Subject: Solar transforming robot kit, 200,000 a year

Hello,

We make science kits for toy brands and want a solar powered robot that a child of ten or older builds at home and then changes between three forms: a scorpion, a walker and a tank. Schools and museum shops keep asking for a kit that needs no batteries. We plan on 200,000 kits a year. Please work out the scorpion first, with every piece of the kit in it.

It runs only on its own panel, rated 1.2 V and 0.09 W in full sun, and should still go when the sun is low. The shaft that drives the legs must give 8.8 mN m before it stalls. We want to see it step, at 40 to 80 steps a minute, on a dry table or floor. It need not take rain.

Standing ready to walk, the scorpion should fit within 150 mm long, 120 mm wide and 120 mm high, and weigh no more than 110 g. Limbs, tail and claws should be posable by hand and stay where they are put while it walks.

The child has a small cross-head screwdriver and nothing else: no soldering and no liquid glue. Changing the form should need only hands. It has to pass EN 71-1 and ASTM F963 for that age. Nothing outside the kit has to fit it.

Our aim is USD 3.50 a kit ex works, before packaging. We have our own toolroom, moulding hall and packing lines, and the usual regional suppliers for cast, turned, stamped, headed, bent and die-cut parts, springs, electronics, motors, printing and fasteners.

Please send us a proposal with your reasons, and say plainly what still has to be tested.

Regards,
Product manager, science kits

The designer's answer:

**What 0.09 W has to do**

The panel gives 0.09 W / 1.2 V = 75 mA in full sun. A coreless motor of 6 x 14 mm runs on 30 mA at 12,000 rpm and gives about 0.014 mN m. The rest is reserve for starting and for weak light.

I carry the toy at 92.4 g, so it weighs 0.91 N. If one leg lifts all of it on a crank of 2.6 mm throw, the crank needs 0.91 x 2.6 = 2.4 mN m, before friction on the floor.

A motor for each side would make the legs simpler to drive. Two would take 60 of the 75 mA and leave little for starting, and they would add a second motor to a USD 3.50 kit. One motor drives everything that walks, and the rest is set by hand.

**Four meshes between motor and legs**

Two legs stepping in turn at 40 to 80 steps a minute need a crank at 20 to 40 rpm. An 8-tooth pinion drives a 36-tooth crown gear, and three stages of 10 to 44 teeth follow: 4.5 x 4.4³ = 383 to 1. The crank turns at 31 rpm, which is 63 steps a minute.

One stage fewer would save a gear, but the ratio falls to 87. The crank would then turn at 138 rpm with 0.014 x 87 x 0.9³ = 0.9 mN m, too little to lift the toy. With all four meshes at 0.9 each, the crank has 0.014 x 383 x 0.66 = 3.5 mN m running, and 8.8 mN m at 75 mA.

The stages fold back and forth between two shafts 10.8 mm apart, so two compound gears are the same piece. Module is 0.4. At stall the last wheel carries 8.8 mN m / 8.8 mm = 1 N on a 1.2 mm face, roughly 7 MPa at the tooth root. Acetal yields at about 60 MPa and runs on steel without grease. A child forcing a wheel by hand loads the teeth more, which is to be tested. The gears are moulded; all but the small motor pinion are gated on the web, so that the hubs' thrust faces stay clean.

Both shafts are 2 mm steel wire. The plain one is pressed into the case, and the output shaft runs in 2.08 mm moulded bores. Ball bearings would add cost for a shaft at 31 rpm. A headed collar locates the output gear, and flats on opposite sides of the shaft's ends set the two cranks half a turn apart.

**Wheels that become cranks**

The tank needs wheels and the scorpion needs legs. Separate cranks would mean two more pieces and a refit inside the drive. Instead each 25 mm wheel carries a pin 2.6 mm off centre. In the scorpion the wheels hang about 16 mm clear of the floor and only crank.

A leg link rides on each pin. Its forked front slides on a fixed post 16 mm ahead of the crank's axis, so the link tilts as the pin rises and falls. The hand clipped to it is the front leg: between the pin's top and bottom positions the foot moves 8 mm fore and aft and 3 mm up and down, measured on the body. As that stands nose-up by 6.5 degrees, the lift from the floor is about 2 mm. A pin 15 mm behind the crank pin works in the fork of a rocker and swings it through about 36 degrees. The shoulder's spike, locked to the rocker, is the rear leg. It ends 2.4 mm wide instead of in a point, with the toy standards in mind.

**Nineteen hinges held by friction**

Tail, head, shoulders, arms, pincers, claws and doors make 19 hand-set hinges. A screw and friction washer at each would hold well, but would cost 19 screws and the child's patience. The hinges are moulded bars and pins in slightly tight eyes and sockets. A springy clip is 0.09 mm tight on its bar, and its jaws close by 0.1 to 0.2 mm each to keep it on. The whole kit has four screws: two close the body and two hold the shoulders.

The tail is the hardest case. Stretched out level, its 24 g of tail, frame and head ask about 12 mN m at the root. I estimate 20 to 30 mN m of friction there, still to be tested.

Closed sockets work differently. They clear the pin and grip it on thin ribs, 0.05 mm tight on the diameter, because a solid interference would make the push depend on every hundredth of a millimetre.

**A panel that can face a low sun**

The panel could lie flat on the back. With the sun 20 degrees up, a level panel gets a third of its light, some 26 mA, and the motor needs 30. So the panel, 33 x 26.4 mm, sits in a frame on the folding tail and tilts through 84 degrees. The head is hinged to the front of the frame, and its two sliding barrels are the sting.

**Leads that arrive soldered**

The child can't solder, so panel and motor come wired together, with no plug. That decides the tail links. A one-piece tube would have to pass the 6 mm motor, and the links are only 5 mm high inside. Each link is therefore two halves that close round the leads. The leads are pinched in 0.6 mm slots in the frame and in the left half of the body, to keep a tug off the solder; the pull they hold is still to be measured. There is no switch: shade stops the toy.

**Mouldings for 200,000 kits**

At this volume moulding is the cheapest way to make limbs with bars, clips and pegs in one piece. I choose ABS for its stiffness; whether it bends enough for the snaps is still open (see the end). Polypropylene would bend further, but it is softer and more slippery, and here friction is the brake. Walls are mostly 1.1 to 1.7 mm.

To save tools, the wheel, leg link, upper arm, forearm, heel and foot plate each serve both sides. Body halves, hands, shoulders and pincer shells do need a left and a right. Motor, panel and screws are bought, and the foam strips under the panel are die cut.

**Building it and changing it**

1. Slide the barrels together and close the head round them.
2. Press the pinion on the motor. Drop the motor through the frame, press the leads into their slots, stick the panel down, and add head and side plates.
3. Close the tail links round the leads and clip the tail together.
4. Put the tail on the left half of the body, lay in shafts, gears, motor and roller, then close and screw it.
5. Add wheels, links, rockers, shoulders, arms, hands and pincers. The two foot plates are stowed on pins at the rear.

To reach the drive again, the foot plates, the right limbs and the right wheel come off first, and then the two body screws.

**Check against the brief**

- Panel rating, 1.2 V and 0.09 W: to be tested. On paper 1.2 V x 75 mA = 0.09 W, but its two cells must then each hold 0.6 V under load, and common silicon cells hold about 0.5 V. If they fall short, the panel needs cells of a higher-voltage type.
- Low sun: not shown yet. Tilted 41 degrees from level, the panel gets 75 x sin 61° = 66 mA from a sun 20 degrees up, less what the air takes; running in weak light is to be tested.
- 8.8 mN m at the crank: to be tested. The calculation gives just that, with nothing in hand, and rests on 0.9 a mesh. A margin needs a higher ratio, for which the pace leaves room.
- 40 to 80 steps a minute: 63 at the motor's rated speed; to be tested on the floor.
- Size ready to walk: met, at about 118 x 103 x 108 mm against 150 x 120 x 120 mm, with the tail folded and the pincers nearly straight ahead.
- Mass: to be weighed; I carry 92.4 g against 110 g.
- Joints that stay put: to be tested, the tail root first, both new and after months, since ABS creeps.
- No soldering or liquid glue: met, as the leads arrive soldered, provided the foam strips are bought self-adhesive.
- Screwdriver only: to be tested, since gears, wheels and caps are pressed on by hand.
- Three forms changed by hand: the scorpion is worked out in full. The walker's and tank's main fits are provided, but both forms are still to be built up and tested.
- EN 71-1 and ASTM F963: to be tested.
- USD 3.50: not costed; moulding, packing and suppliers' prices must be added up before release. One motor, four screws, wire shafts and shared left and right pieces serve it.

Weak spots that stay open: the tight fits are no larger than the normal scatter of moulding, so pins and ribs must be tuned at the first shots, and the grip worked out at both ends of that scatter. The clips of tail, hand and sole bend by an estimated 2 %, close to the yield of ABS, and hand and sole do so whenever a change of form refits them. They need thinner jaws or smaller barbs.

design.py (build123d, millimetres) builds the pieces and their assembly, and ends with product, the parts list, where each made piece names the folder of its shop programs. Its other words: bodies: what moves as one, the first standing still; joins: how the copies of a body hold; joints: a tree, each at 0 in the pose drawn; stops: copies that meet at the end of a range; loops: pins that close a linkage; couples: gears, screws, belts and cables; cables: drawn only; order: each copy with the way it comes from, and how far; show: about six seconds of the product at work; yearly: how many are made in a year; spec: the ratings, loads, sizes and flows of such a product; drives: what moves each axis; balances: it walks, flies, swims or balances. Part 1 of 3:

FILE: design.py
"""Transforming robot kit, built as the scorpion."""

import math
from functools import cache

from build123d import *


# An outline is a list of corners (x, y) or (x, y, radius). Each moulding is drawn with its pull along Z.
# The chassis is laid out about the crank's axis: forward, up, and "out" from the seam of the case.
RIGHT, LEFT = 1, -1
SIDES = (RIGHT, LEFT)

# Mouldings and fits
WALL = 1.6
THIN_WALL = 1.3
RIB = 1.2
DRAFT = 1.0
FINE_DRAFT = 0.6
LEAD = 0.3  # chamfer on pins and sockets
PLAY = 0.2  # running fits
GRIP = 0.09  # on the diameter, in springy clips
PRESS = 0.05  # on the diameter, at the three ribs of a closed socket
SOCKET_GAP, SOCKET_SIDES, RIB_START = 0.05, 12, 0.8  # round the pin between the ribs; they reach their height this far in
CRUSH_LAND, WEAR_LAND = 0.1, 0.5  # a rib's crest: for a fit that is pressed once, and for one that turns or is refitted
BARB, SHORT_BARB, SLIT = 0.15, 0.1, 0.9  # how far each jaw of a clip closes, and each short jaw; a slit that frees a jaw
FLARE, FINGER_FLARE = 20, 7  # of a clip's mouth, and between the hand's fingers
DOWEL_D, DOWEL_L, SEAT_L = 2.0, 2.6, 3.0

# Gear train
MODULE, PRESSURE_ANGLE, BACKLASH, SHIFT = 0.4, 20, 0.08, 0.35
ADDENDUM, DEDENDUM, MOTOR_ADDENDUM = 1.0, 1.25, 0.85  # in modules
MOTOR_TEETH = 8
CROWN_TEETH, PINION_TEETH, WHEEL_TEETH = 36, 10, 44
GEAR_FACE, PINION_FACE = 1.2, 3.2
SHAFT_D, SHAFT_CHAMFER = 2.0, 0.2
FLAT_AT, FLAT_FROM, SHAFT_COLLAR_D, SHAFT_COLLAR_T = 0.6, 10.5, 3.0, 0.6  # the output shaft's two flats, from its axis and its middle
GEAR_BORE, HUB_BORE, JOURNAL_BORE, PINION_BORE = 2.08, 1.97, 2.08, 0.78
PLAIN_SHAFT_L, OUTPUT_SHAFT_L = 18, 28
PLAIN_SHAFT_AT = (0, MODULE * (PINION_TEETH + WHEEL_TEETH) / 2)
CROWN_OUT, FIRST_GEAR_OUT, SECOND_GEAR_OUT, OUTPUT_GEAR_OUT = -3.5, 0.1, 2.6, 4.7
CROWN_RING, CROWN_TOOTH_H, CROWN_ROOT, CROWN_TIP = (6.7, 7.9), 0.9, 0.8, 0.2
HUB_D, CROWN_HUB_L, OUTPUT_HUB_L = 4.0, 1.0, 3.0
PILOT_RING, PILOT_RING_H, CROWN_NOSE_D = (4.3, 6.1), 0.6, 3.2
BORE_LEAD = 0.2  # chamfer at the mouth of a gear's bore
WEB_GATE_AT, GATE_WELL_D, GATE_WELL_DEPTH = (4.2, 0), 2.0, 0.3  # gears are gated on the web, off the hub's thrust faces
MOTOR_D, MOTOR_L, MOTOR_SHAFT_D, MOTOR_SHAFT_L = 6.0, 14.0, 0.8, 5.0
MOTOR_SLOPE, MOTOR_SETBACK = 12, 11.6  # of its front face, from the plain shaft
MOTOR_PINION_L = 3.4
MOTOR_PINION_GAP = MOTOR_SHAFT_L - MOTOR_PINION_L  # the pinion is pressed on flush with the shaft's end, and so clears the cradle's front rib
CRADLE_BAY, CRADLE_GRIP = 3.2, 0.06
RELIEF_AT, RELIEF_HEADING, RELIEF_SLOT, RELIEF_DEPTH = (-32.4, 7.6), 285, 0.6, 2.4
TERMINAL_BLOCK, TERMINAL_SPAN, TERMINAL_L, LEAD_D = (4.0, 2.0, 1.2), 2.4, 0.6, 0.7

# Case
GEARCASE = [(23.2, 7, 1.5), (19.6, 1.6, 1), (19.6, -2.7, 3), (9.5, -9.9, 5), (2.7, -11.9, 6), (-5.6, -11.9, 4), (-11, -4.5, 4), (-11, 18.4, 3), (9, 19.4, 3), (18.4, 13.6, 3)]
WAIST = [(-5, -6.4), (-22, -8.4), (-26, 17.5), (-5, 17.5)]
CHEST = [(-14.6, 5, 8), (-14.6, -7.5, 5), (-18.9, -12.4, 4), (-25.4, -12.6, 6), (-30.2, -10.8, 4), (-33.4, 0, 6), (-35.5, 5, 6), (-37.3, 17.1, 3.5), (-32.6, 20.7, 4), (-25.4, 21.8, 3.5), (-17.5, 11, 6)]
NECK = [(-27, -11.2), (-35.8, -9.2, 3), (-38, -0.9, 3), (-34, 4.6), (-27, 4.6)]
GEARCASE_H, WAIST_H, CHEST_H, NECK_H, CASE_CHAMFER = 10.3, 6.6, 15.1, 6.0, 1.6
CARAPACE = {  # height over the seam: outline
    0: [(25.2, 6.8, 1.5), (25.2, 11.6, 2.5), (17, 18.4, 20), (9.4, 22.6, 14), (-7.7, 22.6, 4), (-14.6, 17.2, 2), (-13.5, 13.3, 2), (4.5, 13.3, 8), (12.6, 6.5, 3)],
    6: [(24.2, 6.6, 1.5), (24.2, 11.1, 2.5), (16.3, 17.8, 20), (9.2, 22, 14), (-7.6, 22, 4), (-14.2, 17, 2), (-13.2, 13.3, 2), (4.5, 13.3, 8), (12.6, 6.5, 3)],
    11: [(21.6, 6.9, 1.5), (21.6, 11, 2.5), (15, 16.8, 20), (8.7, 20.9, 14), (-7.2, 20.9, 4), (-13, 16.8, 2), (-12.2, 13.3, 2), (4.5, 13.3, 8), (12.6, 6.5, 3)],
    15: [(17.8, 7.2, 1.5), (17.8, 11.4, 2.5), (13, 15.6, 20), (7.6, 18.8, 14), (-6, 18.8, 4), (-10, 16.4, 2), (-9.6, 13.3, 2), (4.5, 13.3, 8), (12.6, 6.5, 3)],
}
TAIL_GAP = [(-14.6, 11), (-14.6, 24), (-40, 24), (-40, 11)]
KNUCKLE_GAP, KNUCKLE_GAP_H = [(-27, 13), (-27, 25), (-41, 25), (-41, 13)], 6.9
LATCH_LOOP = [(-31.9, 19), (-32.3, 27.5, 1), (-38.9, 25, 1), (-37, 16.5)]
LATCH_EYE, LATCH_T = [(-33.7, 21.6), (-33.9, 25.2), (-37, 24), (-36.3, 20.2)], 2.0
GUIDE_POST_AT, GUIDE_POST_D, GUIDE_PIN_D = (16, 2.3), 6.2, 3.6
RING_SEAT_D, RING_SEAT_L, RING_RIBS = 2.6, 4.4, 6
SHOULDER_AT, SHOULDER_POST_D, SHOULDER_PIN_D = (-29.6, 0), 6.4, 4.8
SIDE_PEG_AT, SIDE_PEG_D, SIDE_PEG_OUT = (6, 16), 3.0, 20.5
DECK_PEG_AT, DECK_PEG_D, DECK_PEG_TOP = 13, 3.0, 23.6
REAR_PIN_UP, REAR_PIN_OUT, REAR_PIN_D, REAR_PIN_L, REAR_SEAT = 8.1, 8.3, 3.4, 8.2, -39.2
CASE_SCREWS = [(14.4, 11.8), (-12.8, -2.8)]
SCREW_D, SCREW_L, SCREW_PITCH, PILOT_D = 2.2, 6.5, 0.8, 1.7
SCREW_SEAT, COUNTERBORE_D, BOSS_D = 1.8, 4.7, 4.6
WASHER_HEAD_D, WASHER_HEAD_T, PAN_HEAD_D, PAN_HEAD_H = 6.2, 0.5, 4.0, 1.9
ROLLER_AT, ROLLER_D, ROLLER_W, ROLLER_POST_D = (-22, -8.3), 9.7, 7.6, 4.0
CASE_DOWEL_AT = (13, -3.9)

# Cranks, leg links and rockers
WHEEL_OUT, WHEEL_D, WHEEL_W, WHEEL_RIM, TREAD_RIBS = 10.6, 25.0, 4.5, 2.2, 24
SPOKE_WINDOWS, SPOKE_WINDOW_HALF = (112, 157, 203, 248), 16  # degrees from the crank pin
SIDE_WINDOW = [(5.6, 78, 0.4), (9.5, 83, 0.4), (11.2, 50, 9), (9.5, 17, 0.4), (6.2, 22, 0.4), (6.6, 48, 4)]  # radius, degrees, corner
CRANK_THROW, CRANK_PIN_D, CRANK_PIN_L = 2.6, 2.8, 2.4
LINK_OUT, LINK_T, LINK_PAD_H = 15.4, 2.3, 3.4
LINK_HALF = [(20.2, 0), (20.2, 3.2, 1), (16.5, 6.1, 5), (0, 5.9), (-19.8, 4.2, 4), (-19.8, 0)]
LINK_FORK, LINK_TAIL, LINK_PIN_D = 10.5, 15.0, 3.4
LINK_PEG_D, LINK_PEG_SPAN, LINK_PEG_H, LINK_COLLAR_D = 3.0, 7.0, 9.3, 4.2
RING_OUT, RING_D, RING_T, RING_HOLE_D = 16.8, 6.2, 1.7, 1.8
ROCKER_OUT, ROCKER_T, ROCKER_FORK, ROCKER_HUB_T = 18.1, 2.2, 10.8, 3.0
ROCKER_HUB_D, SPIGOT_D, SPIGOT_L, SPIGOT_SEAT_L = 9.6, 6.9, 2.2, 2.1
ROCKER = [(20, -4, 1), (-7.3, -8, 7), (-7.3, 7.4, 6), (0, 7), (8, 5.6), (20, 4, 1)]
ROCKER_HOOK = [(-1.8, 6), (-1.8, 13.7, 0.8), (3.2, 13.7, 0.8), (5.8, 10, 0.8), (5.8, 6)]

# Shoulders and arms
SHOULDER_OUT, SHOULDER_T = 20.5, 2.4
PAD_AT, PAD_R, PAD_H, PAD_TOP_R, PAD_BAND, PAD_EDGE_R = (-5.1, 6.1), 10.2, 12.0, 7.9, 6.0, 2.0
SPIKE = [(-6.1, -4), (-3.2, -17), (-0.6, -25.4, 0.4), (1.8, -25.4, 0.4), (2.2, -7.2, 1), (7.4, -3.5, 5), (6.6, 4.7, 1), (-6, 4.7)]
SPIKE_TIP = [(-2.8, -17), (-0.4, -24.9), (1.4, -24.9), (1.6, -17)]
SCOOP_R, SLOT_FLOOR, SLOT_BACK, ARM_SWING = 3.4, 5.8, -11.7, 118
ARM_BAR_AT, ARM_OUT, ARM_BAR_D = (-8.4, 7.0), 30.0, 3.0
ARM_L, ARM_W, ARM_T, ARM_CLIP_D, ARM_SLOT, ARM_SLOT_W = 19.5, 4.6, 4.4, 6.2, (8, 16), 2.4
ARM_BARB, ARM_SLIT_END = 0.2, 3.8
LOCK_PIN_AT, LOCK_PIN_D, LOCK_PIN_L = 11.2, 3.0, 12.0
LOCK_BIT_AT, LOCK_BIT_L, LOCK_PLAY = 15.4, 4.0, 0.1
DETENT_AT, DETENT_D, DETENT_TIP_D, DETENT_H = (0.1, 9.1), 2.6, 0.9, 0.18
LOCK_WAY = ((ARM_BAR_AT[0] + LOCK_PIN_AT, ARM_BAR_AT[1]), (12, ARM_BAR_AT[1]))
ELBOW_D, ELBOW_PIN_D, ELBOW_PIN_L, ELBOW_GAP, ELBOW_DISC_T = 11.0, 3.0, 8.6, 5.0, 3.6
FOREARM_W, FOREARM_ROOT, WRIST_ROOT, FOREARM_L = 9.7, 5.8, 15.5, 26.3
ARMOUR_TOP, ARMOUR_END, WRIST_SLOPE, FOREARM_SEAM = 5.6, 11.6, 27, -0.8
WRIST_W, WRIST_SLOT, WRIST_SLOT_END, WRIST_BAR_AT = 11.0, 3.2, 17.0, (21.6, -1.4)
WRIST_CHEEK = [(16.5, 1.4), (16.5, -4.4), (18.3, -6), (24.6, -6), (FOREARM_L, -4.2), (FOREARM_L, 2.5), (17.8, 2.5)]
LUG_SLOT, LUG_SLOT_FLOOR, ELBOW_NOTCH, ELBOW_NOTCH_W = ((11.2, 0), (15.4, 0)), 3.7, ((2.6, 0), (5.4, 0)), 2.2
PLATE_T, PLATE_BOSS_H = 1.8, 1.6
PLATE_PEG_AT, PLATE_PEG_D, PLATE_PEG_L = 8.8, 2.6, 3.4

# Hands, which are the front legs
HAND_T, KNUCKLE_PLATE_T = 5.8, 0.9
HAND_OUT = LINK_OUT + LINK_PAD_H + HAND_T / 2
FINGER_T, FINGER_ZONE, FINGER_SLIT_END, FINGER_SLIT_W = WRIST_SLOT - PLAY, (-4, 2.3, -8, 6), 1.3, 1.6
HAND_LUG_AT, HAND_LUG_D, HAND_LUG_T = (1.9, -14.5), 3.4, 1.4
FIST = [(10.6, -7.5), (11.2, -1.6), (11.2, 4.9, 2.5), (6.1, 7.6), (1.4, 9.2, 3), (-3.2, 6.4, 1), (-3.2, -6.3, 0.8), (1.2, -6.3), (2.8, -7.5)]
HAND_SECTIONS = [(-6.5, 1.5, 10.6, 2.8), (-11, 1.7, 9.6, 2.8), (-16, 1.8, 8, 2.5), (-21, 1.7, 6, 2.1)]  # level, rear, front, half thickness
KNUCKLE_PLATES = ([(3.4, -1.7), (10, -2.3), (9.2, -9), (7, -15), (4.2, -15), (4.8, -9)], [(3.4, 2.2), (10, 1.6), (10, 4.2), (4.4, 7)])
HAND_POCKETS = ([(3.4, -2.6), (9.4, -3.2), (8.1, -10.5), (5.2, -19, 0.6), (3.4, -19, 0.6)], [(3.4, 3), (9.4, 2.4), (9.4, 4.2), (3.4, 7)])
FOOT_AT, FOOT_PEG_D, CAP_D, CAP_L = (3.8, -29.4), 3.6, 5.6, 7.8
HIP_BAR_AT, HIP_BAR_D, HIP_DROOP, HIP_T = 9.6, 3.0, 5, 2.0

# Pincers, about a point beside the keyhole: outward and forward
HEEL_ZONE = [(-23.4, 7.6, 0.5), (-23.4, -6.5, 1), (-20.9, -11, 1), (-20.9, -13.7, 1), (-16.9, -18, 1), (-10, -16), (-10, 11), (-14.8, 14, 1), (-19.8, 12.6, 1)]
ANKLE_ZONE = [(-15.2, 13.8, 0.6), (-15.2, -14), (4, -14), (4, 4), (0.4, 11.2), (-7.4, 12.1)]
TOE_LUG = [(-4, 11), (-4, -4), (5, -4), (6.4, 1.9), (10.4, 3.4, 3.4), (10, 10.8, 3.6)]
ANKLE_BAND = [(7.7, -4.8), (8.1, -4.4), (8.1, 0.3, 1)]
HUMP = [(-16.4, -17.5, 1), (-3.6, -25.2, 2), (7.7, -25.2, 3.5), *ANKLE_BAND, (5, 1.4), (2.2, 3.5, 2), (-5.5, 4.4, 1), (-15.6, -4, 1), (-15.6, -11, 3)]
SHIN = [(-16.4, -17.5, 1), (-3.6, -25.2, 2), (7.7, -25.2, 3.5), *ANKLE_BAND, (1.8, 1.2, 2), (-1.6, 6, 2), (-1.9, 11, 0.6), (-14.2, 12.4, 0.6), (-14.2, -12.6, 2)]
HEEL_ZONE_H, ANKLE_H, HUMP_H, SHIN_H, HUMP_CHAMFER = 3.6, 5.5, 9.4, 7.4, 1.8
HUMP_CROWN_AT, HUMP_CROWN_R = 2.0, 44.0
KNEE_TAB, KNEE_TAB_H = [(3.6, -28, 0.8), (7.2, -28, 0.8), (7.4, -23), (3.4, -24)], 2.6
ANKLE_PAD, ANKLE_PAD_H = [(-6.4, 2), (-6.4, 9.8, 1.2), (-3.7, 9.6, 1), (-3.4, 5.6), (-1, 2)], 6.5
SHIN_SCOOP, SHIN_SCOOP_H = [(7, -17.4), (9, -17.4), (9, -10), (7.8, -10), (7, -15.4)], 2.4
SOLE_CLIP_AT, SOLE_BAR_D, SOLE_MOUTH, SOLE_JAW_T, SOLE_JAW_L = (-4.3, 13.2), 3.8, 83, 1.0, 2.0
SOLE_SOCKET, SOLE_SOCKET_H = [(-13.4, 9), (-13.4, 16), (-8.6, 16), (-8.6, 9)], 2.8
VENTS, VENT_W = [((-6.8, -2.7), (-1.6, -6.6)), ((-8, -7.6), (-2.5, -11.8)), ((-9.1, -12.5), (-3.6, -16.7))], 2.1
FLUTES, FLUTE_W, FLUTE_DEPTH = [((-8.5, -18), (2.4, -12.8)), ((-9.9, -10.8), (2.4, -4.9)), ((-9.9, -2.2), (-0.6, 1.6))], 3.8, 0.4
KEYHOLE_AT, KEYHOLE_D, KEYHOLE_RING_D, KEY_W = (0.9, -0.2), 2.8, 5.2, 1.1
SHELL_DOWELS, HIP_PINS, HIP_PIN_D = [(-10.6, 2.6), (2.2, -12)], [(-7.2, -19.6), (0.2, -22)], 2.6
HIP_CLIP_AT, HIP_MOUTH = (-15.1, -28.1), -105
HIP_PLATE = [(-18.4, -30, 0.6), (-17.8, -26.5, 2), (-9, -15.8, 2.5), (3.4, -17.8, 2), (3.2, -22), (2.2, -25.4), (-4.6, -29.2, 4), (-5.9, -33.4, 0.6), (-8.4, -32.8), (-11.8, -31.6)]
HIP_RIM_ZONE, HIP_RIM_H, HIP_SLIT_END = (-6.8, 4, -34, -25.7), 0.9, 3.4
HEEL_AT, HEEL_MOUTH, HEEL_PIN_D, HEEL_EYE_D, HEEL_W, HEEL_ARM_T = (-21, 6.1), 160, 2.8, 6.6, 10.6, 1.5
HEEL_RING_D, HEEL_RING_ROOT = 4.6, 1.4  # under the heel's eye
HEEL_ARM = [(0, -3.3), (16.8, -3.2, 3), (21.4, 0.4), (18.8, 4), (14.9, 1, 2), (4.5, 0.6, 1.5), (0, 3.3)]
HEEL_TIP = [(18, -2.2), (21.4, 0.4), (18.8, 4), (16, 1.9)]
TOE_AT, TOE_PIN_D, TOE_PIN_L, TOE_EYE_D, TOE_W, TOE_SOLE, TOE_CAP_BACK = (3.2, 7.4), 2.6, 0.8, 6.4, 14.8, -5.6, 7.7
TOE_SECTIONS = [(-5.6, 19.6), (-3.4, 19), (-1.4, 17), (0.9, 13.6), (3.2, 9)]  # level, reach
INSTEP = [(-2.4, 16.4, 5.4), (1.2, 14.4, 4.4), (3.7, 9.8, 2.8)]  # level, reach, half width
DOOR_AT, DOOR_AXIS_H, DOOR_T, DOOR_BAR_D, DOOR_HINGE_W = (-8.0, 7.2), 8.9, 1.3, 2.0, 8.2
DOOR = [(-15.6, 0.6), (-15.6, -18.4, 1), (3.2, -30.6, 1), (15.6, -30.6, 2), (15.6, 0.6)]
DOOR_SLOTS = [((10.6, -8.4), (2, -5.6)), ((10.6, -16.2), (5.4, -13.8)), ((10.4, -24.5), (5.4, -22.2)), ((-5.4, -8.8), (-12, -6)), ((-6, -17), (-11.6, -14.4))]
DOOR_SLOT_W, DOOR_TAB = 3.4, ((0, -16), (0, -25), 6.4)
DOOR_JAW, BARB_H, LUG_TOP = (DOOR_BAR_D - GRIP) / 2, DOOR_AXIS_H + 0.8, DOOR_AXIS_H + 1.7
LUG_T, SADDLE_W = 1.1, 1.0
DOOR_BARB, WELL_FLOOR = 0.22, 4.4
LATCH_SLIT, LATCH_W, LATCH_DEPTH = ((5, -21.6), (5, -18.2)), 1.2, 1.4

# Tail
TAIL_AT, TAIL_BAR_D = (-19, 15), 3.4
LOWER_LINK_L, KNUCKLE_L, UPPER_LINK_L = 16.6, 9.3, 25.2
TAIL_W, TAIL_HALF, TAIL_WALL = 7.2, 4.6, 1.1
TAIL_WALL_END, TAIL_SLOT_END, TAIL_SLOT_AT, TAIL_SLOT_W = 3.2, 4.8, 1.2, 2.0
TAIL_DOWEL_END, TAIL_DOWEL_AT, TAIL_DOWEL_D, TAIL_BOSS_D = 5.4, -1.7, 1.5, 3.6
TAIL_CLEAR, TAIL_INSIDE = TAIL_HALF + PLAY, TAIL_HALF - 1.5
KNUCKLE_CHEEK, KNUCKLE_T = [(-4.2, -3.4, 1.5), (11.5, -3.4, 1.5), (13.5, 0, 0.5), (11.5, 3.4, 1.5), (-4.2, 3.4, 1.5), (-4.4, 0)], 1.7

# Panel frame, from its rear edge and the top of its side plates
FRAME_HALF, FRAME_GAP, FRAME_REAR_HALF, FRAME_BELT, FRAME_BLOCK = 18.2, 11.6, 20.4, -4.4, 3.1
FRAME_L, FRAME_TOP, FRAME_FLOOR, BAR_TOP = 48.8, -1.4, -19, -2.6
FRAME_BOTTOM = [(0.2, -8.5), (20, FRAME_FLOOR, 1), (26.5, -9), (32, -8.2), (40, -12), (FRAME_L - 0.2, -12.4), (FRAME_L, -3.2)]
RAIL_SEAT = [(FRAME_L - 1.2, FRAME_TOP), (16, FRAME_TOP), (FRAME_BLOCK, -4.2)]
FRAME_PROFILE = [(0, BAR_TOP), *FRAME_BOTTOM, *RAIL_SEAT, (FRAME_BLOCK, BAR_TOP)]
FRAME_PIVOT, TRAY_L, CHANNEL_BACK = (22.5, -10.6), 26.5, 8.0
LEDGE_OUT, LEDGE_SPAN, LEDGE_W = 11.0, (3, 21), 6.4
STRIP_L, STRIP_W, STRIP_T = 17.0, 5.0, 1.5
PANEL_W, PANEL_L, PANEL_REAR, PANEL_UNDER, BOARD_T, EPOXY_T = 33.0, 26.4, 1.8, -5.7, 1.2, 1.4
CELL_W, CELL_L, CELL_FINGERS, FINGER_W, FINGER_H, RIBBON_W = 25.6, 21.6, 8, 0.3, 0.15, 1.0  # the fingers lie under the resin
PANEL_PADS_AT, PINCH_DEPTH = 3.6, 1.5
RAIL_HALF, RAIL_PEGS, RAIL_PEG_OUT = 19.5, (34, 45.6), 14.9
RAIL_PLAN = [(16.3, 3.3), (16.3, 22.6), (11.6, 28.6), (11.6, 51.6), (19.5, 51.6), (19.5, 3.3)]
RAIL_PROFILE = [(3.3, -2.8), (15, 0, 50), (48.6, 0, 0.6), (50.1, -2.8), (50.3, -12.5), (45.4, -12.5), (43.2, -6.6), (27, -5), (24.6, -7.4), (7, -8.4), (3.3, -6)]
RAIL_WINDOW = (12.6, 13.8, 44.9, 46.9)
RAIL_BULGE = [(-9, 20.45, 15), (-4, 20.3, 14.6), (-3, 19.4, 14)]  # level, out, front end
HEAD_AT, HEAD_PIN_D, HEAD_PIN_OUT, BEARING_D, BEARING_OUT = (42.1, 0.1), 3.0, 14.6, 5.4, 16.2

# Head and sting: half outlines, across and up, about the pivot
HEAD_SPLIT, HEAD_BROW, HEAD_FRONT = -1.6, 6.2, 8.6
HEAD_SEAM = [(8.8, 11.9, 1), (9.9, 3, 6), (9.6, -5, 2), (7.5, -7.9, 2)]
HEAD_SECTIONS = {HEAD_BROW: [(7.6, 10.9, 1), (8.7, 3, 6), (8.4, -3.6, 2), (5.8, -7.3, 2)], HEAD_FRONT: [(6, 8, 1), (6.6, 3, 6), (6.4, -3.8, 2), (5.2, -5.6, 1.5)]}
HELMET_SECTIONS = {4.5: [(8.5, 11.3, 1), (9.5, 3, 6), (9.2, -3.5, 2), (7, -6.2, 2)], 8: [(7.9, 9.7, 1), (8.7, 4.6, 6), (8.4, 2.6, 1), (6.4, 1.8, 1)], 11: [(6.9, 7.2, 1), (7.2, 5.4, 3), (7.1, 4.5, 0.5), (5.6, 4, 1)]}
VISOR_RECESS, VISOR_FROM = [(-2.4, 8.3), (2.4, 8.3), (3.8, 12.5), (-3.8, 12.5)], 4.0
FACE_HALF, FACE_DEPTH, COLLAR_HALF, COLLAR = 6.2, 9.6, 6.6, (-7.7, -5.9)
CHEEK_NOTCH, CHEEK_FLOOR = (4.2, 7, -5.4, 0.6), 7.4
CHIN_NOTCH, CHIN_FLOOR = (-11, 11, -9, -2.4), 6.5
EAR_D, EAR_TOP_D, EAR_OUT = 13.6, 9.6, 11.3
HEAD_DOWELS, HEAD_DOWEL_D = [(6.2, 9), (6.4, -4.4)], 1.8
BARREL_UP, BARREL_STOP, BARREL_TRAVEL, FLANGE_T = 1.3, 5.4, 12.0, 1.2
OUTER_W, OUTER_H, OUTER_L, OUTER_R, OUTER_RAKE, BARREL_WALL = 7.6, 9.8, 20.0, 0.7, 2.2, 1.1
INNER_W, INNER_H, INNER_L, INNER_SET, MUZZLE_D, MUZZLE_L = 4.8, 6.1, 21.0, 1.0, 3.0, 1.3
FLANGE_HALF, WINDOW_HALF, SILL_T, SILL_STEM, SILL_TIP = 4.65, 4.1, 1.15, 1.2, 4.3
BARREL_LIP, GLIDE_W, GLIDE_UP, BEAD_H, TONGUE_L = 4.0, 0.7, 3.75, 0.12, 4.4

# Foot plates, about the middle of their two sockets
FOOT_PLATE_HALF = [(18.7, 15.8, 0.6), (18.7, -26.6, 1.2), (15.4, -26.6, 1.2), (15.2, -5, 2), (12.4, -0.6, 1), (10.8, -3.2, 2), (6.6, -3.2), (6, -4.7, 1)]
FOOT_PLATE_T, FOOT_PLATE_H, FOOT_HEEL, FOOT_BOSS_H, DECK_HOLE_AT = 1.6, 5.0, 11.4, 3.2, (0, -1.2)
FOOT_SLOTS, FOOT_BOSS_HALF, FOOT_SPINE_HALF, FOOT_CREST = ((9.5, 6.6), (9.5, 10)), 7.2, 4.4, 16.6
FOOT_DECK, FOOT_SPINE_H, FOOT_RIB_START = [(4, -2.6), (10.4, -2.6, 1.6), (12, 0), (12, 11.8), (4, 11.8)], 3.9, 1.5
FOOT_BAR_AT, FOOT_BAR_H = 6.0, 3.0
FOOT_RIDGE = [(15.7, 7.8, 5), (FOOT_HEEL, 11.6, 5), (0, 13.4, 4), (-4, 15.4, 3.3), (-11, 15.6, 2.2)]  # level, inner edge, height

CRANK_ANGLE, BODY_PITCH = -90, 6.5
ELBOW_ANGLE = {RIGHT: -90, LEFT: -75}
PINCER_SPLAY = {RIGHT: 9, LEFT: 5}
TOE_ANGLE, HEEL_ANGLE = {RIGHT: 1, LEFT: 6}, {RIGHT: 5, LEFT: 4}
LOWER_LINK_ANGLE, KNUCKLE_ANGLE, UPPER_LINK_ANGLE, FRAME_ANGLE, HEAD_ANGLE = 135, -5, -71, -52, -23


# ---------------------------------------------------------------- outlines and features

CUT, COMMON = Mode.SUBTRACT, Mode.INTERSECT


def slope(degrees):
    return math.tan(math.radians(degrees))


def polar(r, degrees, about=(0, 0)):
    return (about[0] + r * math.cos(math.radians(degrees)), about[1] + r * math.sin(math.radians(degrees)))


def bearing(a, b):
    return math.degrees(math.atan2(b[1] - a[1], b[0] - a[0]))


def rect(x0, x1, y0, y1, r=0):
    return [(x0, y0, r), (x1, y0, r), (x1, y1, r), (x0, y1, r)]


def strip(a, b, width, r=0):
    """The outline of a band from a to b."""
    turn = bearing(a, b)
    return [(*polar(width / 2, turn + off, end), r) for end, off in ((a, -90), (b, -90), (b, 90), (a, 90))]


def slot(a, b, width):
    turn = bearing(a, b)
    return strip(polar(-width / 2, turn, a), polar(width / 2, turn, b), width, width / 2)


def both_sides(half):
    """A half outline on +X, closed by its mirror image."""
    return half + [(-c[0], *c[1:]) for c in reversed(half)]


def outline(corners, z=0.0, inset=0.0, plane=Plane.XY):
    """The face within an outline with rounded corners, set in by inset, at height z over the plane."""
    points = [Vector(c[0], c[1], z) for c in corners]
    count = len(points)
    hand = math.copysign(1, sum(points[k - 1].cross(points[k]).Z for k in range(count)))
    ways = [(points[(k + 1) % count] - points[k]).normalized() for k in range(count)]
    inward = [Vector(-w.Y, w.X) * hand for w in ways]
    turns = [math.atan2(ways[k - 1].cross(ways[k]).Z, ways[k - 1].dot(ways[k])) * hand for k in range(count)]
    points = [p + (inward[k - 1] + inward[k]) * (inset / (1 + math.cos(turns[k]))) for k, p in enumerate(points)]
    radii = [max(c[2] - math.copysign(1, t) * inset, 0.15) if len(c) > 2 and c[2] else 0 for c, t in zip(corners, turns)]
    reach = [r * math.tan(abs(t) / 2) for r, t in zip(radii, turns)]
    for k in range(count):
        room, wanted = (points[k] - points[k - 1]).length, reach[k - 1] + reach[k]
        if wanted > room + 1e-6:
            reach[k - 1], reach[k] = (0.9 * room * v / wanted for v in (reach[k - 1], reach[k]))
    edges = []
    for k, p in enumerate(points):
        start, end = p - ways[k - 1] * reach[k], p + ways[k] * reach[k]
        if reach[k]:
            edges.append(Edge.make_tangent_arc(start, ways[k - 1], end))
        onward = points[(k + 1) % count] - ways[k] * reach[(k + 1) % count]
        if (onward - end).length > 1e-5:
            edges.append(Edge.make_line(end, onward))
    return plane * Face(Wire(edges))


def tiers(corners, levels, mode=Mode.ADD, plane=Plane.XY):
    """One outline taken through levels (z, inset): drafted walls and chamfers."""
    loft([outline(corners, z, inset, plane) for z, inset in levels], ruled=True, mode=mode)


def pad(corners, z0, z1, draft=DRAFT, mode=Mode.ADD, plane=Plane.XY, inset=0.0):
    """An extrusion that narrows from z0 to z1."""
    if draft:
        tiers(corners, [(z0, inset), (z1, inset + abs(z1 - z0) * slope(draft))], mode, plane)
    else:
        extrude(outline(corners, z0, inset, plane), amount=z1 - z0, dir=plane.z_dir, mode=mode)


def lobe(corners, height, edge, wall=0.0):
    """A drafted block on the seam with a chamfered top; with wall, the room inside it."""
    knee, lean = height - edge - 0.4 * wall, slope(DRAFT)
    foot = -1 if wall else 0
    tiers(corners, [(foot, wall + foot * lean), (knee, wall + knee * lean), (height - wall, edge + 0.4 * wall + height * lean)])


def turned(at, profile, mode=Mode.ADD, plane=Plane.XY):
    """A revolve of the outline (r, z) about the plane's normal through at."""
    centre = plane.from_local_coords((at[0], at[1], 0))
    section = Plane(centre, x_dir=plane.x_dir, z_dir=-plane.y_dir)
    revolve(outline(profile, plane=section), Axis(centre, plane.z_dir), mode=mode)


def peg(at, d, z0, z1, draft=0.0, lead=0.0, mode=Mode.ADD, plane=Plane.XY):
    """A round post rooted at z0, d across at its end z1."""
    root = d / 2 + abs(z1 - z0) * slope(draft)
    end = [(d / 2, z1 - math.copysign(lead, z1 - z0)), (d / 2 - lead, z1)] if lead else [(d / 2, z1)]
    turned(at, [(0, z0), (root, z0), *end, (0, z1)], mode, plane)


def socket(at, d, z0, z1, lead=LEAD, draft=0.0):
    """A round hole from its chamfered mouth at z0 to z1; with draft, it tapers beyond a straight seat."""
    inward = math.copysign(1, z1 - z0)
    wall = [(d / 2, z0 + inward * SEAT_L), (d / 2 - (abs(z1 - z0) - SEAT_L) * slope(draft), z1)] if draft else [(d / 2, z1)]
    turned(at, [(0, z0), (d / 2 + lead, z0), (d / 2, z0 + inward * lead), *wall, (0, z1)], CUT)


def ribbed_socket(at, d, z0, z1, lead=LEAD, land=CRUSH_LAND, start=RIB_START, ribs=3, flat=None):
    """A socket that clears a pin of diameter d and grips it on thin ribs, which rise from its mouth. flat: where a flat on +X takes the first rib's place."""
    crest, inward = (d - PRESS) / 2, math.copysign(1, z1 - z0)
    sections = []
    for z in (z0, z1):
        with BuildSketch(Plane.XY.offset(z), mode=Mode.PRIVATE) as section:
            with Locations(at):
                RegularPolygon(d / 2 + SOCKET_GAP + abs(z1 - z) * slope(FINE_DRAFT), SOCKET_SIDES, major_radius=False, rotation=180 / SOCKET_SIDES)
                with PolarLocations(crest, ribs):
                    Polygon((0, -land / 2), (0.2, -land / 2 - 0.15), (0.2, land / 2 + 0.15), (0, land / 2), align=None, mode=CUT)
                if flat:
                    with Locations((flat, 0)):
                        Rectangle(d, 2 * d, align=(Align.MIN, Align.CENTER), mode=CUT)
        sections.append(section.sketch)
    loft(sections, ruled=True, mode=CUT)
    mouth = [(0, z0), (d / 2 + lead, z0), (d / 2 + 0.02, z0 + inward * lead), (crest - 0.01, z0 + inward * start), (0, z0 + inward * start)]
    turned(at, mouth, CUT)


def clip(at, bar_d, toward, z0, z1, reach=5.0, barb=BARB, draft=0.0, flare=FLARE):
    """A tight eye for a bar, with a flared mouth that snaps over it."""
    throat, waist = bar_d / 2 - barb, math.sqrt(bar_d * barb - barb * barb) + 0.3
    half = [(0, throat), (waist, throat), (reach, throat + (reach - waist) * slope(flare))]
    mouth = [polar(y, toward + 90, polar(x, toward, at)) for x, y in half + [(x, -y) for x, y in reversed(half)]]
    pad(mouth, z0, z1, -draft, CUT)
    peg(at, bar_d - GRIP, z1, z0, draft, mode=CUT)


def other_hand(shape):
    with BuildPart() as twin:
        add(mirror(shape, Plane.YZ, mode=Mode.PRIVATE))
    return twin.part


# ---------------------------------------------------------------- case


def along_motor(back, aside=0.0):
    """A point of the case, back from the plain shaft along the motor's axis and aside of it."""
    return polar(aside, MOTOR_SLOPE + 90, polar(-back, MOTOR_SLOPE, PLAIN_SHAFT_AT))


@cache
def case_skin(wall=0.0):
    """Carapace, gear case, waist, chest and neck of one half; with wall, the room in them."""
    with BuildPart() as skin:
        top = max(CARAPACE)
        levels = {z: z - wall * z / top if z or not wall else -1 for z in CARAPACE}
        loft([outline(corners, levels[z], wall + levels[z] * slope(DRAFT)) for z, corners in CARAPACE.items()])
        lobe(GEARCASE, GEARCASE_H, CASE_CHAMFER, wall)
        lobe(CHEST, CHEST_H, CASE_CHAMFER, wall)
        lobe(WAIST, WAIST_H, CASE_CHAMFER, wall)
        lobe(NECK, NECK_H, CASE_CHAMFER, wall)
    return skin.part


# Where the bosses of the output shaft and the plain shaft end, 0.1 off their gears
BOSS_ENDS = {
    RIGHT: (OUTPUT_GEAR_OUT + OUTPUT_HUB_L + 0.1, SECOND_GEAR_OUT + GEAR_FACE + PINION_FACE + 0.1),
    LEFT: (0.1 - FIRST_GEAR_OUT, CROWN_HUB_L - CROWN_OUT + 0.1),
}


def case_room(side):
    """The inside of a case half, round its bosses, ribs and motor cradle."""
    roof, pocket, roller_side = CHEST_H, ROLLER_D / 2 + 0.5, ROLLER_W / 2 + PLAY
    with BuildPart() as room:
        add(case_skin(WALL))
        pad(TAIL_GAP, -1, TAIL_CLEAR)
        pad(KNUCKLE_GAP, -1, KNUCKLE_GAP_H)
        # roller pocket
        peg(ROLLER_AT, 2 * (pocket + RIB), roof, 0, DRAFT, mode=CUT)
        peg(ROLLER_AT, 2 * pocket, -1, roller_side, DRAFT)
        add(within_case(slot(ROLLER_AT, polar(1, -90, ROLLER_AT), 2 * pocket - 0.2)))
        peg(ROLLER_AT, ROLLER_POST_D, roof, 0, FINE_DRAFT, mode=CUT)
        pad(strip(ROLLER_AT, polar(pocket, -90, ROLLER_AT), ROLLER_POST_D - 1), roller_side, roof, -FINE_DRAFT, CUT)
        peg(TAIL_AT, TAIL_BAR_D, roof, TAIL_CLEAR - DOWEL_L, lead=LEAD, mode=CUT)
        # motor cradle: a ribbed box with two saddles
        front, rear, flank = MOTOR_SETBACK - PLAY / 2, MOTOR_SETBACK + MOTOR_L + PLAY / 2, MOTOR_D / 2 + 0.1
        tiers(strip(along_motor(front - RIB), along_motor(rear + RIB), 2 * (flank + RIB)), [(0, 0.15), (roof, 0)], CUT)
        bays = [front, front + CRADLE_BAY, front + CRADLE_BAY + RIB, rear - CRADLE_BAY - RIB, rear - CRADLE_BAY, rear]
        for start, end in zip(bays[::2], bays[1::2]):
            add(within_case(strip(along_motor(start), along_motor(end), 2 * flank + 0.1)))
        axis = Plane((*PLAIN_SHAFT_AT, 0), x_dir=(0, 0, 1), z_dir=(*polar(-1, MOTOR_SLOPE), 0))
        peg((0, 0), MOTOR_D - CRADLE_GRIP, front, rear, plane=axis)
        peg((0, 0), 2.4, front - RIB - 0.2, front + 1, plane=axis)
        pad(strip(along_motor(rear - 1), along_motor(rear + RIB + 0.2), TERMINAL_BLOCK[1] + PLAY), -1, (TERMINAL_BLOCK[0] + PLAY) / 2, 0)
        # strain relief: both leads are pressed into a slot of the left half's rib, and the right half's rib shuts it
        pad(strip(*(polar(r, RELIEF_HEADING + 90, RELIEF_AT) for r in (-3.4, 1.8)), RIB), 0, roof, -FINE_DRAFT, CUT)
        if side == LEFT:
            tiers(strip(*(polar(r, RELIEF_HEADING, RELIEF_AT) for r in (-RIB, RIB)), RELIEF_SLOT), [(0, -0.25), (0.5, 0), (RELIEF_DEPTH, 0)])
        peg(CASE_DOWEL_AT, DOWEL_D + 2 * RIB, GEARCASE_H, 0, DRAFT, mode=CUT)
        # shaft and screw bosses
        for at, end in zip(((0, 0), PLAIN_SHAFT_AT), BOSS_ENDS[side]):
            peg(at, HUB_D + 0.1, GEARCASE_H, end, FINE_DRAFT, 0.2, CUT)
        for at in CASE_SCREWS:
            peg(at, COUNTERBORE_D + 2 * RIB if side == RIGHT else BOSS_D, roof, 0, FINE_DRAFT, mode=CUT)
    return room.part


def within_case(corners):
    """A pocket from the seam up to the inside of the skin."""
    with BuildPart() as bay:
        pad(corners, -1, CHEST_H, 0.7)
        add(case_skin(WALL), mode=COMMON)
    return bay.part


def pilot_hole(at, mouth, floor):
    """The drafted hole in which a screw cuts its thread."""
    inward = math.copysign(LEAD, floor - mouth)
    turned(at, [(0, mouth), (PILOT_D / 2 + LEAD, mouth), (PILOT_D / 2 + 0.04, mouth + inward), (PILOT_D / 2 + 0.04 - abs(floor - mouth) * slope(FINE_DRAFT), floor), (0, floor)], CUT)


def case_half(side):
    with BuildPart() as half:
        add(case_skin())
        peg(GUIDE_POST_AT, GUIDE_POST_D, GEARCASE_H - 3, LINK_OUT - PLAY, DRAFT)
        peg(SHOULDER_AT, SHOULDER_POST_D, CHEST_H - 2.4, ROCKER_OUT + ROCKER_T - ROCKER_HUB_T - PLAY, DRAFT)
        peg(SIDE_PEG_AT, SIDE_PEG_D, max(CARAPACE) - 1, SIDE_PEG_OUT, FINE_DRAFT, LEAD)
        pad(rect(REAR_SEAT, REAR_SEAT + 4, REAR_PIN_UP - REAR_PIN_D / 2 - 0.4, REAR_PIN_UP + REAR_PIN_D / 2 + 0.4), REAR_PIN_OUT - 2.6, REAR_PIN_OUT + 2.6)
        peg((REAR_PIN_UP, REAR_PIN_OUT), REAR_PIN_D, REAR_SEAT + 1, REAR_SEAT - REAR_PIN_L, lead=LEAD, plane=Plane.YZ)
        peg((DECK_PEG_AT, 0), DECK_PEG_D, -DECK_PEG_TOP + 4.6, -DECK_PEG_TOP, lead=LEAD, plane=Plane.XZ)
        split(bisect_by=Plane.XY)
        add(case_room(side), mode=CUT)
        pad(LATCH_LOOP, KNUCKLE_GAP_H, KNUCKLE_GAP_H + LATCH_T)
        pad(LATCH_EYE, KNUCKLE_GAP_H + LATCH_T, KNUCKLE_GAP_H, mode=CUT)
        ribbed_socket(GUIDE_POST_AT, RING_SEAT_D, LINK_OUT - PLAY, LINK_OUT - PLAY - RING_SEAT_L - LEAD, 0.2, start=0.5, ribs=RING_RIBS)
        # the shoulder's pin stands proud, so that its screw can't clamp it
        peg(SHOULDER_AT, SHOULDER_PIN_D - PLAY / 2, CHEST_H + 1, SHOULDER_OUT + SHOULDER_T + PLAY, FINE_DRAFT, LEAD)
        pilot_hole(SHOULDER_AT, SHOULDER_OUT + SHOULDER_T + PLAY, CHEST_H)
        peg((0, 0), JOURNAL_BORE, -1, GEARCASE_H, FINE_DRAFT, mode=CUT)
        # the plain shaft is held without play, so that its gears keep their centres
        ribbed_socket(PLAIN_SHAFT_AT, SHAFT_D, BOSS_ENDS[side][1], PLAIN_SHAFT_L / 2 + 0.1, 0.2, WEAR_LAND)
        for at in CASE_SCREWS:
            if side == RIGHT:
                peg(at, COUNTERBORE_D, CHEST_H + 1, SCREW_SEAT, FINE_DRAFT, mode=CUT)
                peg(at, SCREW_D + PLAY, 0, SCREW_SEAT, mode=CUT)
            else:
                pilot_hole(at, 0, SCREW_L - SCREW_SEAT + 0.6)
        for at in (ROLLER_AT, CASE_DOWEL_AT):
            if side == RIGHT:
                socket(at, DOWEL_D + PLAY / 2, 0, SEAT_L)
            else:
                peg(at, DOWEL_D, 0.5, -DOWEL_L, lead=LEAD)
    return half.part


def make_right_case():
    return case_half(RIGHT)


def make_left_case():
    return other_hand(case_half(LEFT))


def make_roller():
    with BuildPart() as roller:
        bore, rim = (ROLLER_POST_D + 2 * PLAY) / 2, ROLLER_D / 2
        turned((0, 0), [(bore + 0.1, -ROLLER_W / 2), (rim - 0.1, -ROLLER_W / 2, 0.4), (rim, 0), (rim - 0.1, ROLLER_W / 2, 0.4), (bore + 0.1, ROLLER_W / 2), (bore, 0)])
    return roller.part


# ---------------------------------------------------------------- drive


def gear_face(teeth, shift, addendum):
    """An involute gear with a tooth on +X. The backlash comes off the wheels, which have the negative shift."""
    pitch, angle = MODULE * teeth / 2, math.radians(PRESSURE_ANGLE)
    base, tip, root = pitch * math.cos(angle), pitch + MODULE * (addendum + shift), pitch + MODULE * (shift - DEDENDUM)
    thick = MODULE * (math.pi / 2 + 2 * shift * math.tan(angle)) - (BACKLASH if shift < 0 else 0)

    def half_angle(r):
        roll = math.acos(min(base / r, 1))
        return math.degrees(thick / (2 * pitch) + math.tan(angle) - angle - math.tan(roll) + roll)

    start = max(base, root)
    flank = (start, (start + tip) / 2, tip)
    with BuildSketch() as gear:
        with BuildLine():
            for k in range(teeth):
                mid, step = 360 * k / teeth, 360 / teeth
                for way in (-1, 1):
                    ThreePointArc([polar(r, mid + way * half_angle(r)) for r in flank])
                    if start > root:
                        Line(polar(root, mid + way * half_angle(start)), polar(start, mid + way * half_angle(start)))
                Line(polar(tip, mid - half_angle(tip)), polar(tip, mid + half_angle(tip)))
                Line(polar(root, mid + half_angle(start)), polar(root, mid + step - half_angle(start)))
        make_face()
    return gear.sketch


def toothed(teeth, shift, z0, z1, addendum=ADDENDUM):
    extrude(Plane.XY.offset(z0) * gear_face(teeth, shift, addendum), amount=z1 - z0, dir=(0, 0, 1))


def make_motor_pinion():
    with BuildPart() as pinion:
        toothed(MOTOR_TEETH, SHIFT, 0, MOTOR_PINION_L, MOTOR_ADDENDUM)
        socket((0, 0), PINION_BORE, 0, MOTOR_PINION_L, 0.1)
    return pinion.part


def make_crown_gear():
    inner, outer = CROWN_RING
    top = SECOND_GEAR_OUT - 0.1 - CROWN_OUT
    with BuildPart() as crown:
        peg((0, 0), 2 * outer + 0.4, 0, GEAR_FACE)
        peg((0, 0), HUB_D, 0, -CROWN_HUB_L)
        toothed(PINION_TEETH, SHIFT, GEAR_FACE, top - PILOT_RING_H - 0.1)
        peg((0, 0), CROWN_NOSE_D, top - PILOT_RING_H - 0.1, top)
        flank = both_sides([(CROWN_TIP / 2, GEAR_FACE + CROWN_TOOTH_H), (CROWN_ROOT / 2, GEAR_FACE)])
        tooth = extrude(outline(flank, inner, plane=Plane.YZ), amount=outer - inner, dir=(1, 0, 0), mode=Mode.PRIVATE)
        with PolarLocations(0, CROWN_TEETH):
            add(tooth)
        socket((0, 0), GEAR_BORE, -CROWN_HUB_L, top, BORE_LEAD)
    return crown.part


def make_compound_gear():
    with BuildPart() as gear:
        toothed(WHEEL_TEETH, -SHIFT, 0, GEAR_FACE)
        toothed(PINION_TEETH, SHIFT, GEAR_FACE, GEAR_FACE + PINION_FACE)
        # the ring drops over the left case's boss, and centres the gear until the output shaft comes through
        peg((0, 0), PILOT_RING[1], 0, -PILOT_RING_H)
        socket((0, 0), PILOT_RING[0], -PILOT_RING_H, 0, 0.2)
        socket((0, 0), GEAR_BORE, 0, GEAR_FACE + PINION_FACE, BORE_LEAD)
    return gear.part


COLLAR_SINK = SHAFT_COLLAR_T - 0.1  # the shaft's collar lies this deep in the output gear
GEAR_SEAT = OUTPUT_GEAR_OUT + COLLAR_SINK


def make_output_gear():
    with BuildPart() as gear:
        toothed(WHEEL_TEETH, -SHIFT, 0, GEAR_FACE)
        peg((0, 0), HUB_D + 0.6, GEAR_FACE, OUTPUT_HUB_L, DRAFT)
        peg((0, 0), SHAFT_COLLAR_D + PLAY, 0, COLLAR_SINK, mode=CUT)
        # the gate's stub lies in a well, clear of the second gear's wheel
        peg(WEB_GATE_AT, GATE_WELL_D, 0, GATE_WELL_DEPTH, 20, mode=CUT)
        socket((0, 0), HUB_BORE, COLLAR_SINK, OUTPUT_HUB_L, BORE_LEAD)
    return gear.part


def shaft(length):
    with BuildPart() as pin:
        Cylinder(SHAFT_D / 2, length)
        chamfer(pin.edges().filter_by(GeomType.CIRCLE), SHAFT_CHAMFER)
    return pin.part


def make_plain_shaft():
    return shaft(PLAIN_SHAFT_L)


def make_output_shaft():
    with BuildPart() as axle:
        add(shaft(OUTPUT_SHAFT_L))
        # the gear is pressed on a knurl up to this collar; no bearing passes over either
        peg((0, 0), SHAFT_COLLAR_D, GEAR_SEAT - SHAFT_COLLAR_T, GEAR_SEAT)
        # flats on opposite sides set the two crank pins half a turn apart
        for side in SIDES:
            pad(rect(side * FLAT_AT, side * SHAFT_D, -SHAFT_D, SHAFT_D), side * FLAT_FROM, side * OUTPUT_SHAFT_L / 2, 0, CUT)
    return axle.part


def make_motor_can():
    with BuildPart() as can:
        turned((0, 0), [(0, -MOTOR_L), (MOTOR_D / 2, -MOTOR_L, 0.2), (MOTOR_D / 2, 0, 0.4), (0, 0)])
        peg((0, 0), MOTOR_SHAFT_D + 0.04, 0, -MOTOR_L + 3, mode=CUT)
        # the terminal block lies in a notch of the cradle, and keeps the can from turning
        wide, high, long = TERMINAL_BLOCK
        pad(rect(-wide / 2, wide / 2, -high / 2, high / 2), -MOTOR_L, -MOTOR_L - long, 0)
        for side in SIDES:
            peg((side * TERMINAL_SPAN / 2, 0), 0.6, -MOTOR_L - long, -MOTOR_L - long - TERMINAL_L)
    return can.part


def make_motor_rotor():
    with BuildPart() as rotor:
        peg((0, 0), MOTOR_SHAFT_D, -MOTOR_L + 3.05, MOTOR_SHAFT_L, lead=0.1)
    return rotor.part

def make_crank_wheel():
    rim, web = WHEEL_D / 2, WHEEL_W - WALL
    inside = rim - WHEEL_RIM
    with BuildPart() as wheel:
        turned((0, 0), [(0, 0), (2.6, 0), (2.7, web), (inside - 0.1, web), (inside, 0), (rim, 0), (rim - 0.1, WHEEL_W, 0.6), (0, WHEEL_W)])
        groove = loft([outline(rect(rim - 0.35, rim + 1, -0.6, 0.6), z, -z * slope(DRAFT)) for z in (0, WHEEL_W)], ruled=True, mode=Mode.PRIVATE)
        with PolarLocations(0, TREAD_RIBS):
            add(groove, mode=CUT)
        for mid in SPOKE_WINDOWS:
            pad([(*polar(4, mid), 0.4), (*polar(9.6, mid - SPOKE_WINDOW_HALF), 0.5), (*polar(9.8, mid), 6), (*polar(9.6, mid + SPOKE_WINDOW_HALF), 0.5)], web, WHEEL_W, 0, CUT)
        for side in SIDES:
            pad([(*polar(r, side * turn), corner) for r, turn, corner in SIDE_WINDOW], web, WHEEL_W, 0, CUT)
        peg((CRANK_THROW, 0), CRANK_PIN_D, WHEEL_W, WHEEL_W + CRANK_PIN_L, lead=LEAD)
        # the bore's flat faces the crank pin, and two ribs press the shaft against it
        ribbed_socket((0, 0), SHAFT_D, 0, OUTPUT_SHAFT_L / 2 - WHEEL_OUT, 0.2, start=0.4, flat=FLAT_AT)
    return wheel.part


def make_leg_link():
    nose = LINK_HALF[0][0] + 4
    with BuildPart() as link:
        pad(LINK_HALF[1:-1] + [(c[0], -c[1], *c[2:]) for c in reversed(LINK_HALF[1:-1])], 0, LINK_T)
        pad(slot((LINK_FORK, 0), (nose, 0), GUIDE_PIN_D + PLAY), 0, LINK_T, 0, CUT)
        pad(slot((LINK_FORK, 0), (nose, 0), RING_D + 0.8), LINK_T, RING_OUT - PLAY - LINK_OUT, mode=CUT)
        pad(rect(-2.7, 2.7, -5.6, 5.6, 1.5), LINK_T, LINK_PAD_H)
        for way in SIDES:
            peg((0, way * LINK_PEG_SPAN / 2), LINK_COLLAR_D, LINK_PAD_H, LINK_PAD_H + (HAND_T - FINGER_T) / 2)
            peg((0, way * LINK_PEG_SPAN / 2), LINK_PEG_D, LINK_PAD_H, LINK_PEG_H, lead=LEAD)
        peg((-LINK_TAIL, 0), LINK_PIN_D, LINK_T, ROCKER_OUT + ROCKER_T - LINK_OUT, lead=LEAD)
        socket((0, 0), CRANK_PIN_D + PLAY, 0, CRANK_PIN_L)
    return link.part


def make_post_ring():
    post = LINK_OUT - PLAY - RING_OUT
    with BuildPart() as ring:
        peg((0, 0), RING_D, 0, RING_T, lead=0.4)
        # the leg link's fork slides on the neck, which seats on the post; the stem is pressed into it
        peg((0, 0), GUIDE_PIN_D, 0, post)
        peg((0, 0), RING_SEAT_D, post, post - RING_SEAT_L, lead=LEAD)
        socket((0, 0), RING_HOLE_D, RING_T, post / 2, 0.2)
    return ring.part


@cache
def make_right_rocker():
    with BuildPart() as rocker:
        pad(ROCKER, 0, -ROCKER_T)
        pad(ROCKER_HOOK, 0, -ROCKER_HUB_T)
        peg((0, 0), ROCKER_HUB_D, -ROCKER_T, -ROCKER_HUB_T)
        pad(slot(*LOCK_WAY, LOCK_PIN_D + LOCK_PLAY), 0, -ROCKER_HUB_T, 0, CUT)
        pad(slot((ROCKER_FORK, 0), (24, 0), LINK_PIN_D + PLAY), 0, -ROCKER_T, 0, CUT)
        socket((0, 0), SHOULDER_PIN_D + PLAY, -ROCKER_HUB_T, 0)
        # the shoulder's spigot turns stiffly in this seat; the two run free on the post as one
        ribbed_socket((0, 0), SPIGOT_D, 0, -SPIGOT_SEAT_L, land=WEAR_LAND, start=0.5)
    return rocker.part


def make_left_rocker():
    return other_hand(make_right_rocker())


def make_washer_screw():
    with BuildPart() as screw:
        head = [(WASHER_HEAD_D / 2, 0), (WASHER_HEAD_D / 2, WASHER_HEAD_T), (PAN_HEAD_D / 2, WASHER_HEAD_T), (PAN_HEAD_D / 2, PAN_HEAD_H, 1), (0, PAN_HEAD_H)]
        turned((0, 0), [(0, -SCREW_L), (0.2, -SCREW_L), (SCREW_D / 2, 1.7 - SCREW_L), (SCREW_D / 2, 0), *head])
        cross_recess(PAN_HEAD_H)
    return screw.part


def make_case_screw():
    with BuildPart() as screw:
        turned((0, 0), [(0, -SCREW_L), (0.2, -SCREW_L), (SCREW_D / 2, 1.7 - SCREW_L), (SCREW_D / 2, 0), (2.1, 0), (2.1, 1.8, 0.9), (0, 1.8)])
        cross_recess(1.8)
    return screw.part


def cross_recess(top):
    for plane in (Plane.XZ, Plane.YZ):
        pad(both_sides([(1.1, top), (0.3, top - 1.1)]), -0.25, 0.25, 0, CUT, plane)


# ---------------------------------------------------------------- shoulders, arms and hands

SLOT_W = ARM_T + PLAY
ARM_BAR_H = ARM_OUT - SHOULDER_OUT


def shoulder_pad(wall=0.0):
    """The round pad with the screw's scoop and the arm's slot; with wall, the room in it."""
    bar_x, bar_y = ARM_BAR_AT
    with BuildPart() as dome:
        foot = -1 if wall else 0
        turned(PAD_AT, [(0, foot), (PAD_R - wall, foot), (PAD_R - wall - 0.15, PAD_BAND), (PAD_TOP_R - 0.8 * wall, PAD_H - wall, PAD_EDGE_R - wall), (0, PAD_H - wall)])
        side = min(wall, RIB)
        scoop = [(-SCOOP_R, SCOOP_R, SCOOP_R), (-SCOOP_R, -12), (12, -12), (12, SCOOP_R)]
        tiers(scoop, [(SHOULDER_T - 3 * wall, -side), (PAD_H + 1, -side - 0.2)], CUT)
        # the back of the slot is bevelled, and the arm lands flat on it when swung out
        lean, top = slope(ARM_SWING - 90), PAD_H + 1
        knee = ARM_BAR_H + (bar_x - SLOT_BACK - ARM_W / 2 * math.hypot(1, lean)) / lean
        levels = [(SLOT_FLOOR - side, SLOT_BACK, 0), (knee, SLOT_BACK, 0.055), (top, SLOT_BACK - (top - knee) * lean, 0.08)]
        loft([outline(rect(back, 12, bar_y - SLOT_W / 2, bar_y + SLOT_W / 2), z, -side - more) for z, back, more in levels], ruled=True, mode=CUT)
    return dome.part


@cache
def make_right_shoulder():
    bar_x, bar_y = ARM_BAR_AT
    low, high = bar_y - SLOT_W / 2, bar_y + SLOT_W / 2
    with BuildPart() as room:
        add(shoulder_pad(WALL))
        # cheeks that bear the arm's lock pin right up to the rocker
        pad(slot(*LOCK_WAY, LOCK_PIN_D + LOCK_PLAY + 2 * RIB), -1, SLOT_FLOOR, -DRAFT, CUT)
    with BuildPart() as shoulder:
        add(shoulder_pad())
        pad(SPIKE, 0, SHOULDER_T)
        tiers(SPIKE_TIP, [(SHOULDER_T - 0.5, 0), (SHOULDER_T + 1.2, 0.25)])
        add(room.part, mode=CUT)
        # the lock pin's way, and a window for the steel under the bar
        pad(slot(*LOCK_WAY, LOCK_PIN_D + LOCK_PLAY), 0, SLOT_FLOOR, -FINE_DRAFT, CUT)
        pad(rect(bar_x - 1.7, bar_x + 1.7, low, high), SLOT_FLOOR - 2, SLOT_FLOOR, 0, CUT)
        peg((bar_x, ARM_BAR_H), ARM_BAR_D, -low + 0.6, -high - 0.6, plane=Plane.XZ)
        # two pips click into the folded arm's slot, and keep its lock pin in
        for cheek, inward in ((low, 1), (high, -1)):
            turned(DETENT_AT, [(0, 0.3 * inward - cheek), (DETENT_D / 2, 0.3 * inward - cheek), (DETENT_TIP_D / 2, -DETENT_H * inward - cheek), (0, -DETENT_H * inward - cheek)], plane=Plane.XZ)
        peg((0, 0), SPIGOT_D, 0, -SPIGOT_L, lead=0.2)
        socket((0, 0), SHOULDER_PIN_D + PLAY, -SPIGOT_L, SHOULDER_T, 0.2)
    return shoulder.part


def make_left_shoulder():
    return other_hand(make_right_shoulder())


def make_upper_arm():
    half = ARM_T / 2
    with BuildPart() as arm:
        pad(rect(0, ARM_L, -ARM_W / 2, ARM_W / 2), -half, half, 0)
        peg((0, 0), ARM_CLIP_D, -half, half)
        peg((ARM_L, 0), ARM_T, -ARM_W / 2, ARM_W / 2, plane=Plane.XZ)
        for way in SIDES:
            peg((ARM_L, 0), ELBOW_PIN_D, 0, way * ELBOW_PIN_L / 2, lead=LEAD, plane=Plane.XZ)
        # the lock pin ends in a flat bit, whose flanks bear on rocker and shoulder far out from their pivot
        peg((LOCK_PIN_AT, 0), LOCK_PIN_D, 0, LOCK_BIT_L - LOCK_PIN_L, plane=Plane.XZ)
        tiers(slot((LOCK_PIN_AT, 0), (LOCK_BIT_AT, 0), LOCK_PIN_D), [(LOCK_BIT_L - LOCK_PIN_L, 0), (LEAD - LOCK_PIN_L, 0), (-LOCK_PIN_L, LEAD)], plane=Plane.XZ)
        pad(slot(*((x, 0) for x in ARM_SLOT), ARM_SLOT_W), -half, half, 0, CUT)
        clip((0, 0), ARM_BAR_D, 180, -half, half, barb=ARM_BARB)
        pad(slot((0, 0), (ARM_SLIT_END, 0), SLIT), -half, half, 0, CUT)
    return arm.part


def wrist_top(x):
    """The height of the slope on which the back of the forearm falls to the wrist."""
    return ARMOUR_TOP - (x - ARMOUR_END) * slope(WRIST_SLOPE)
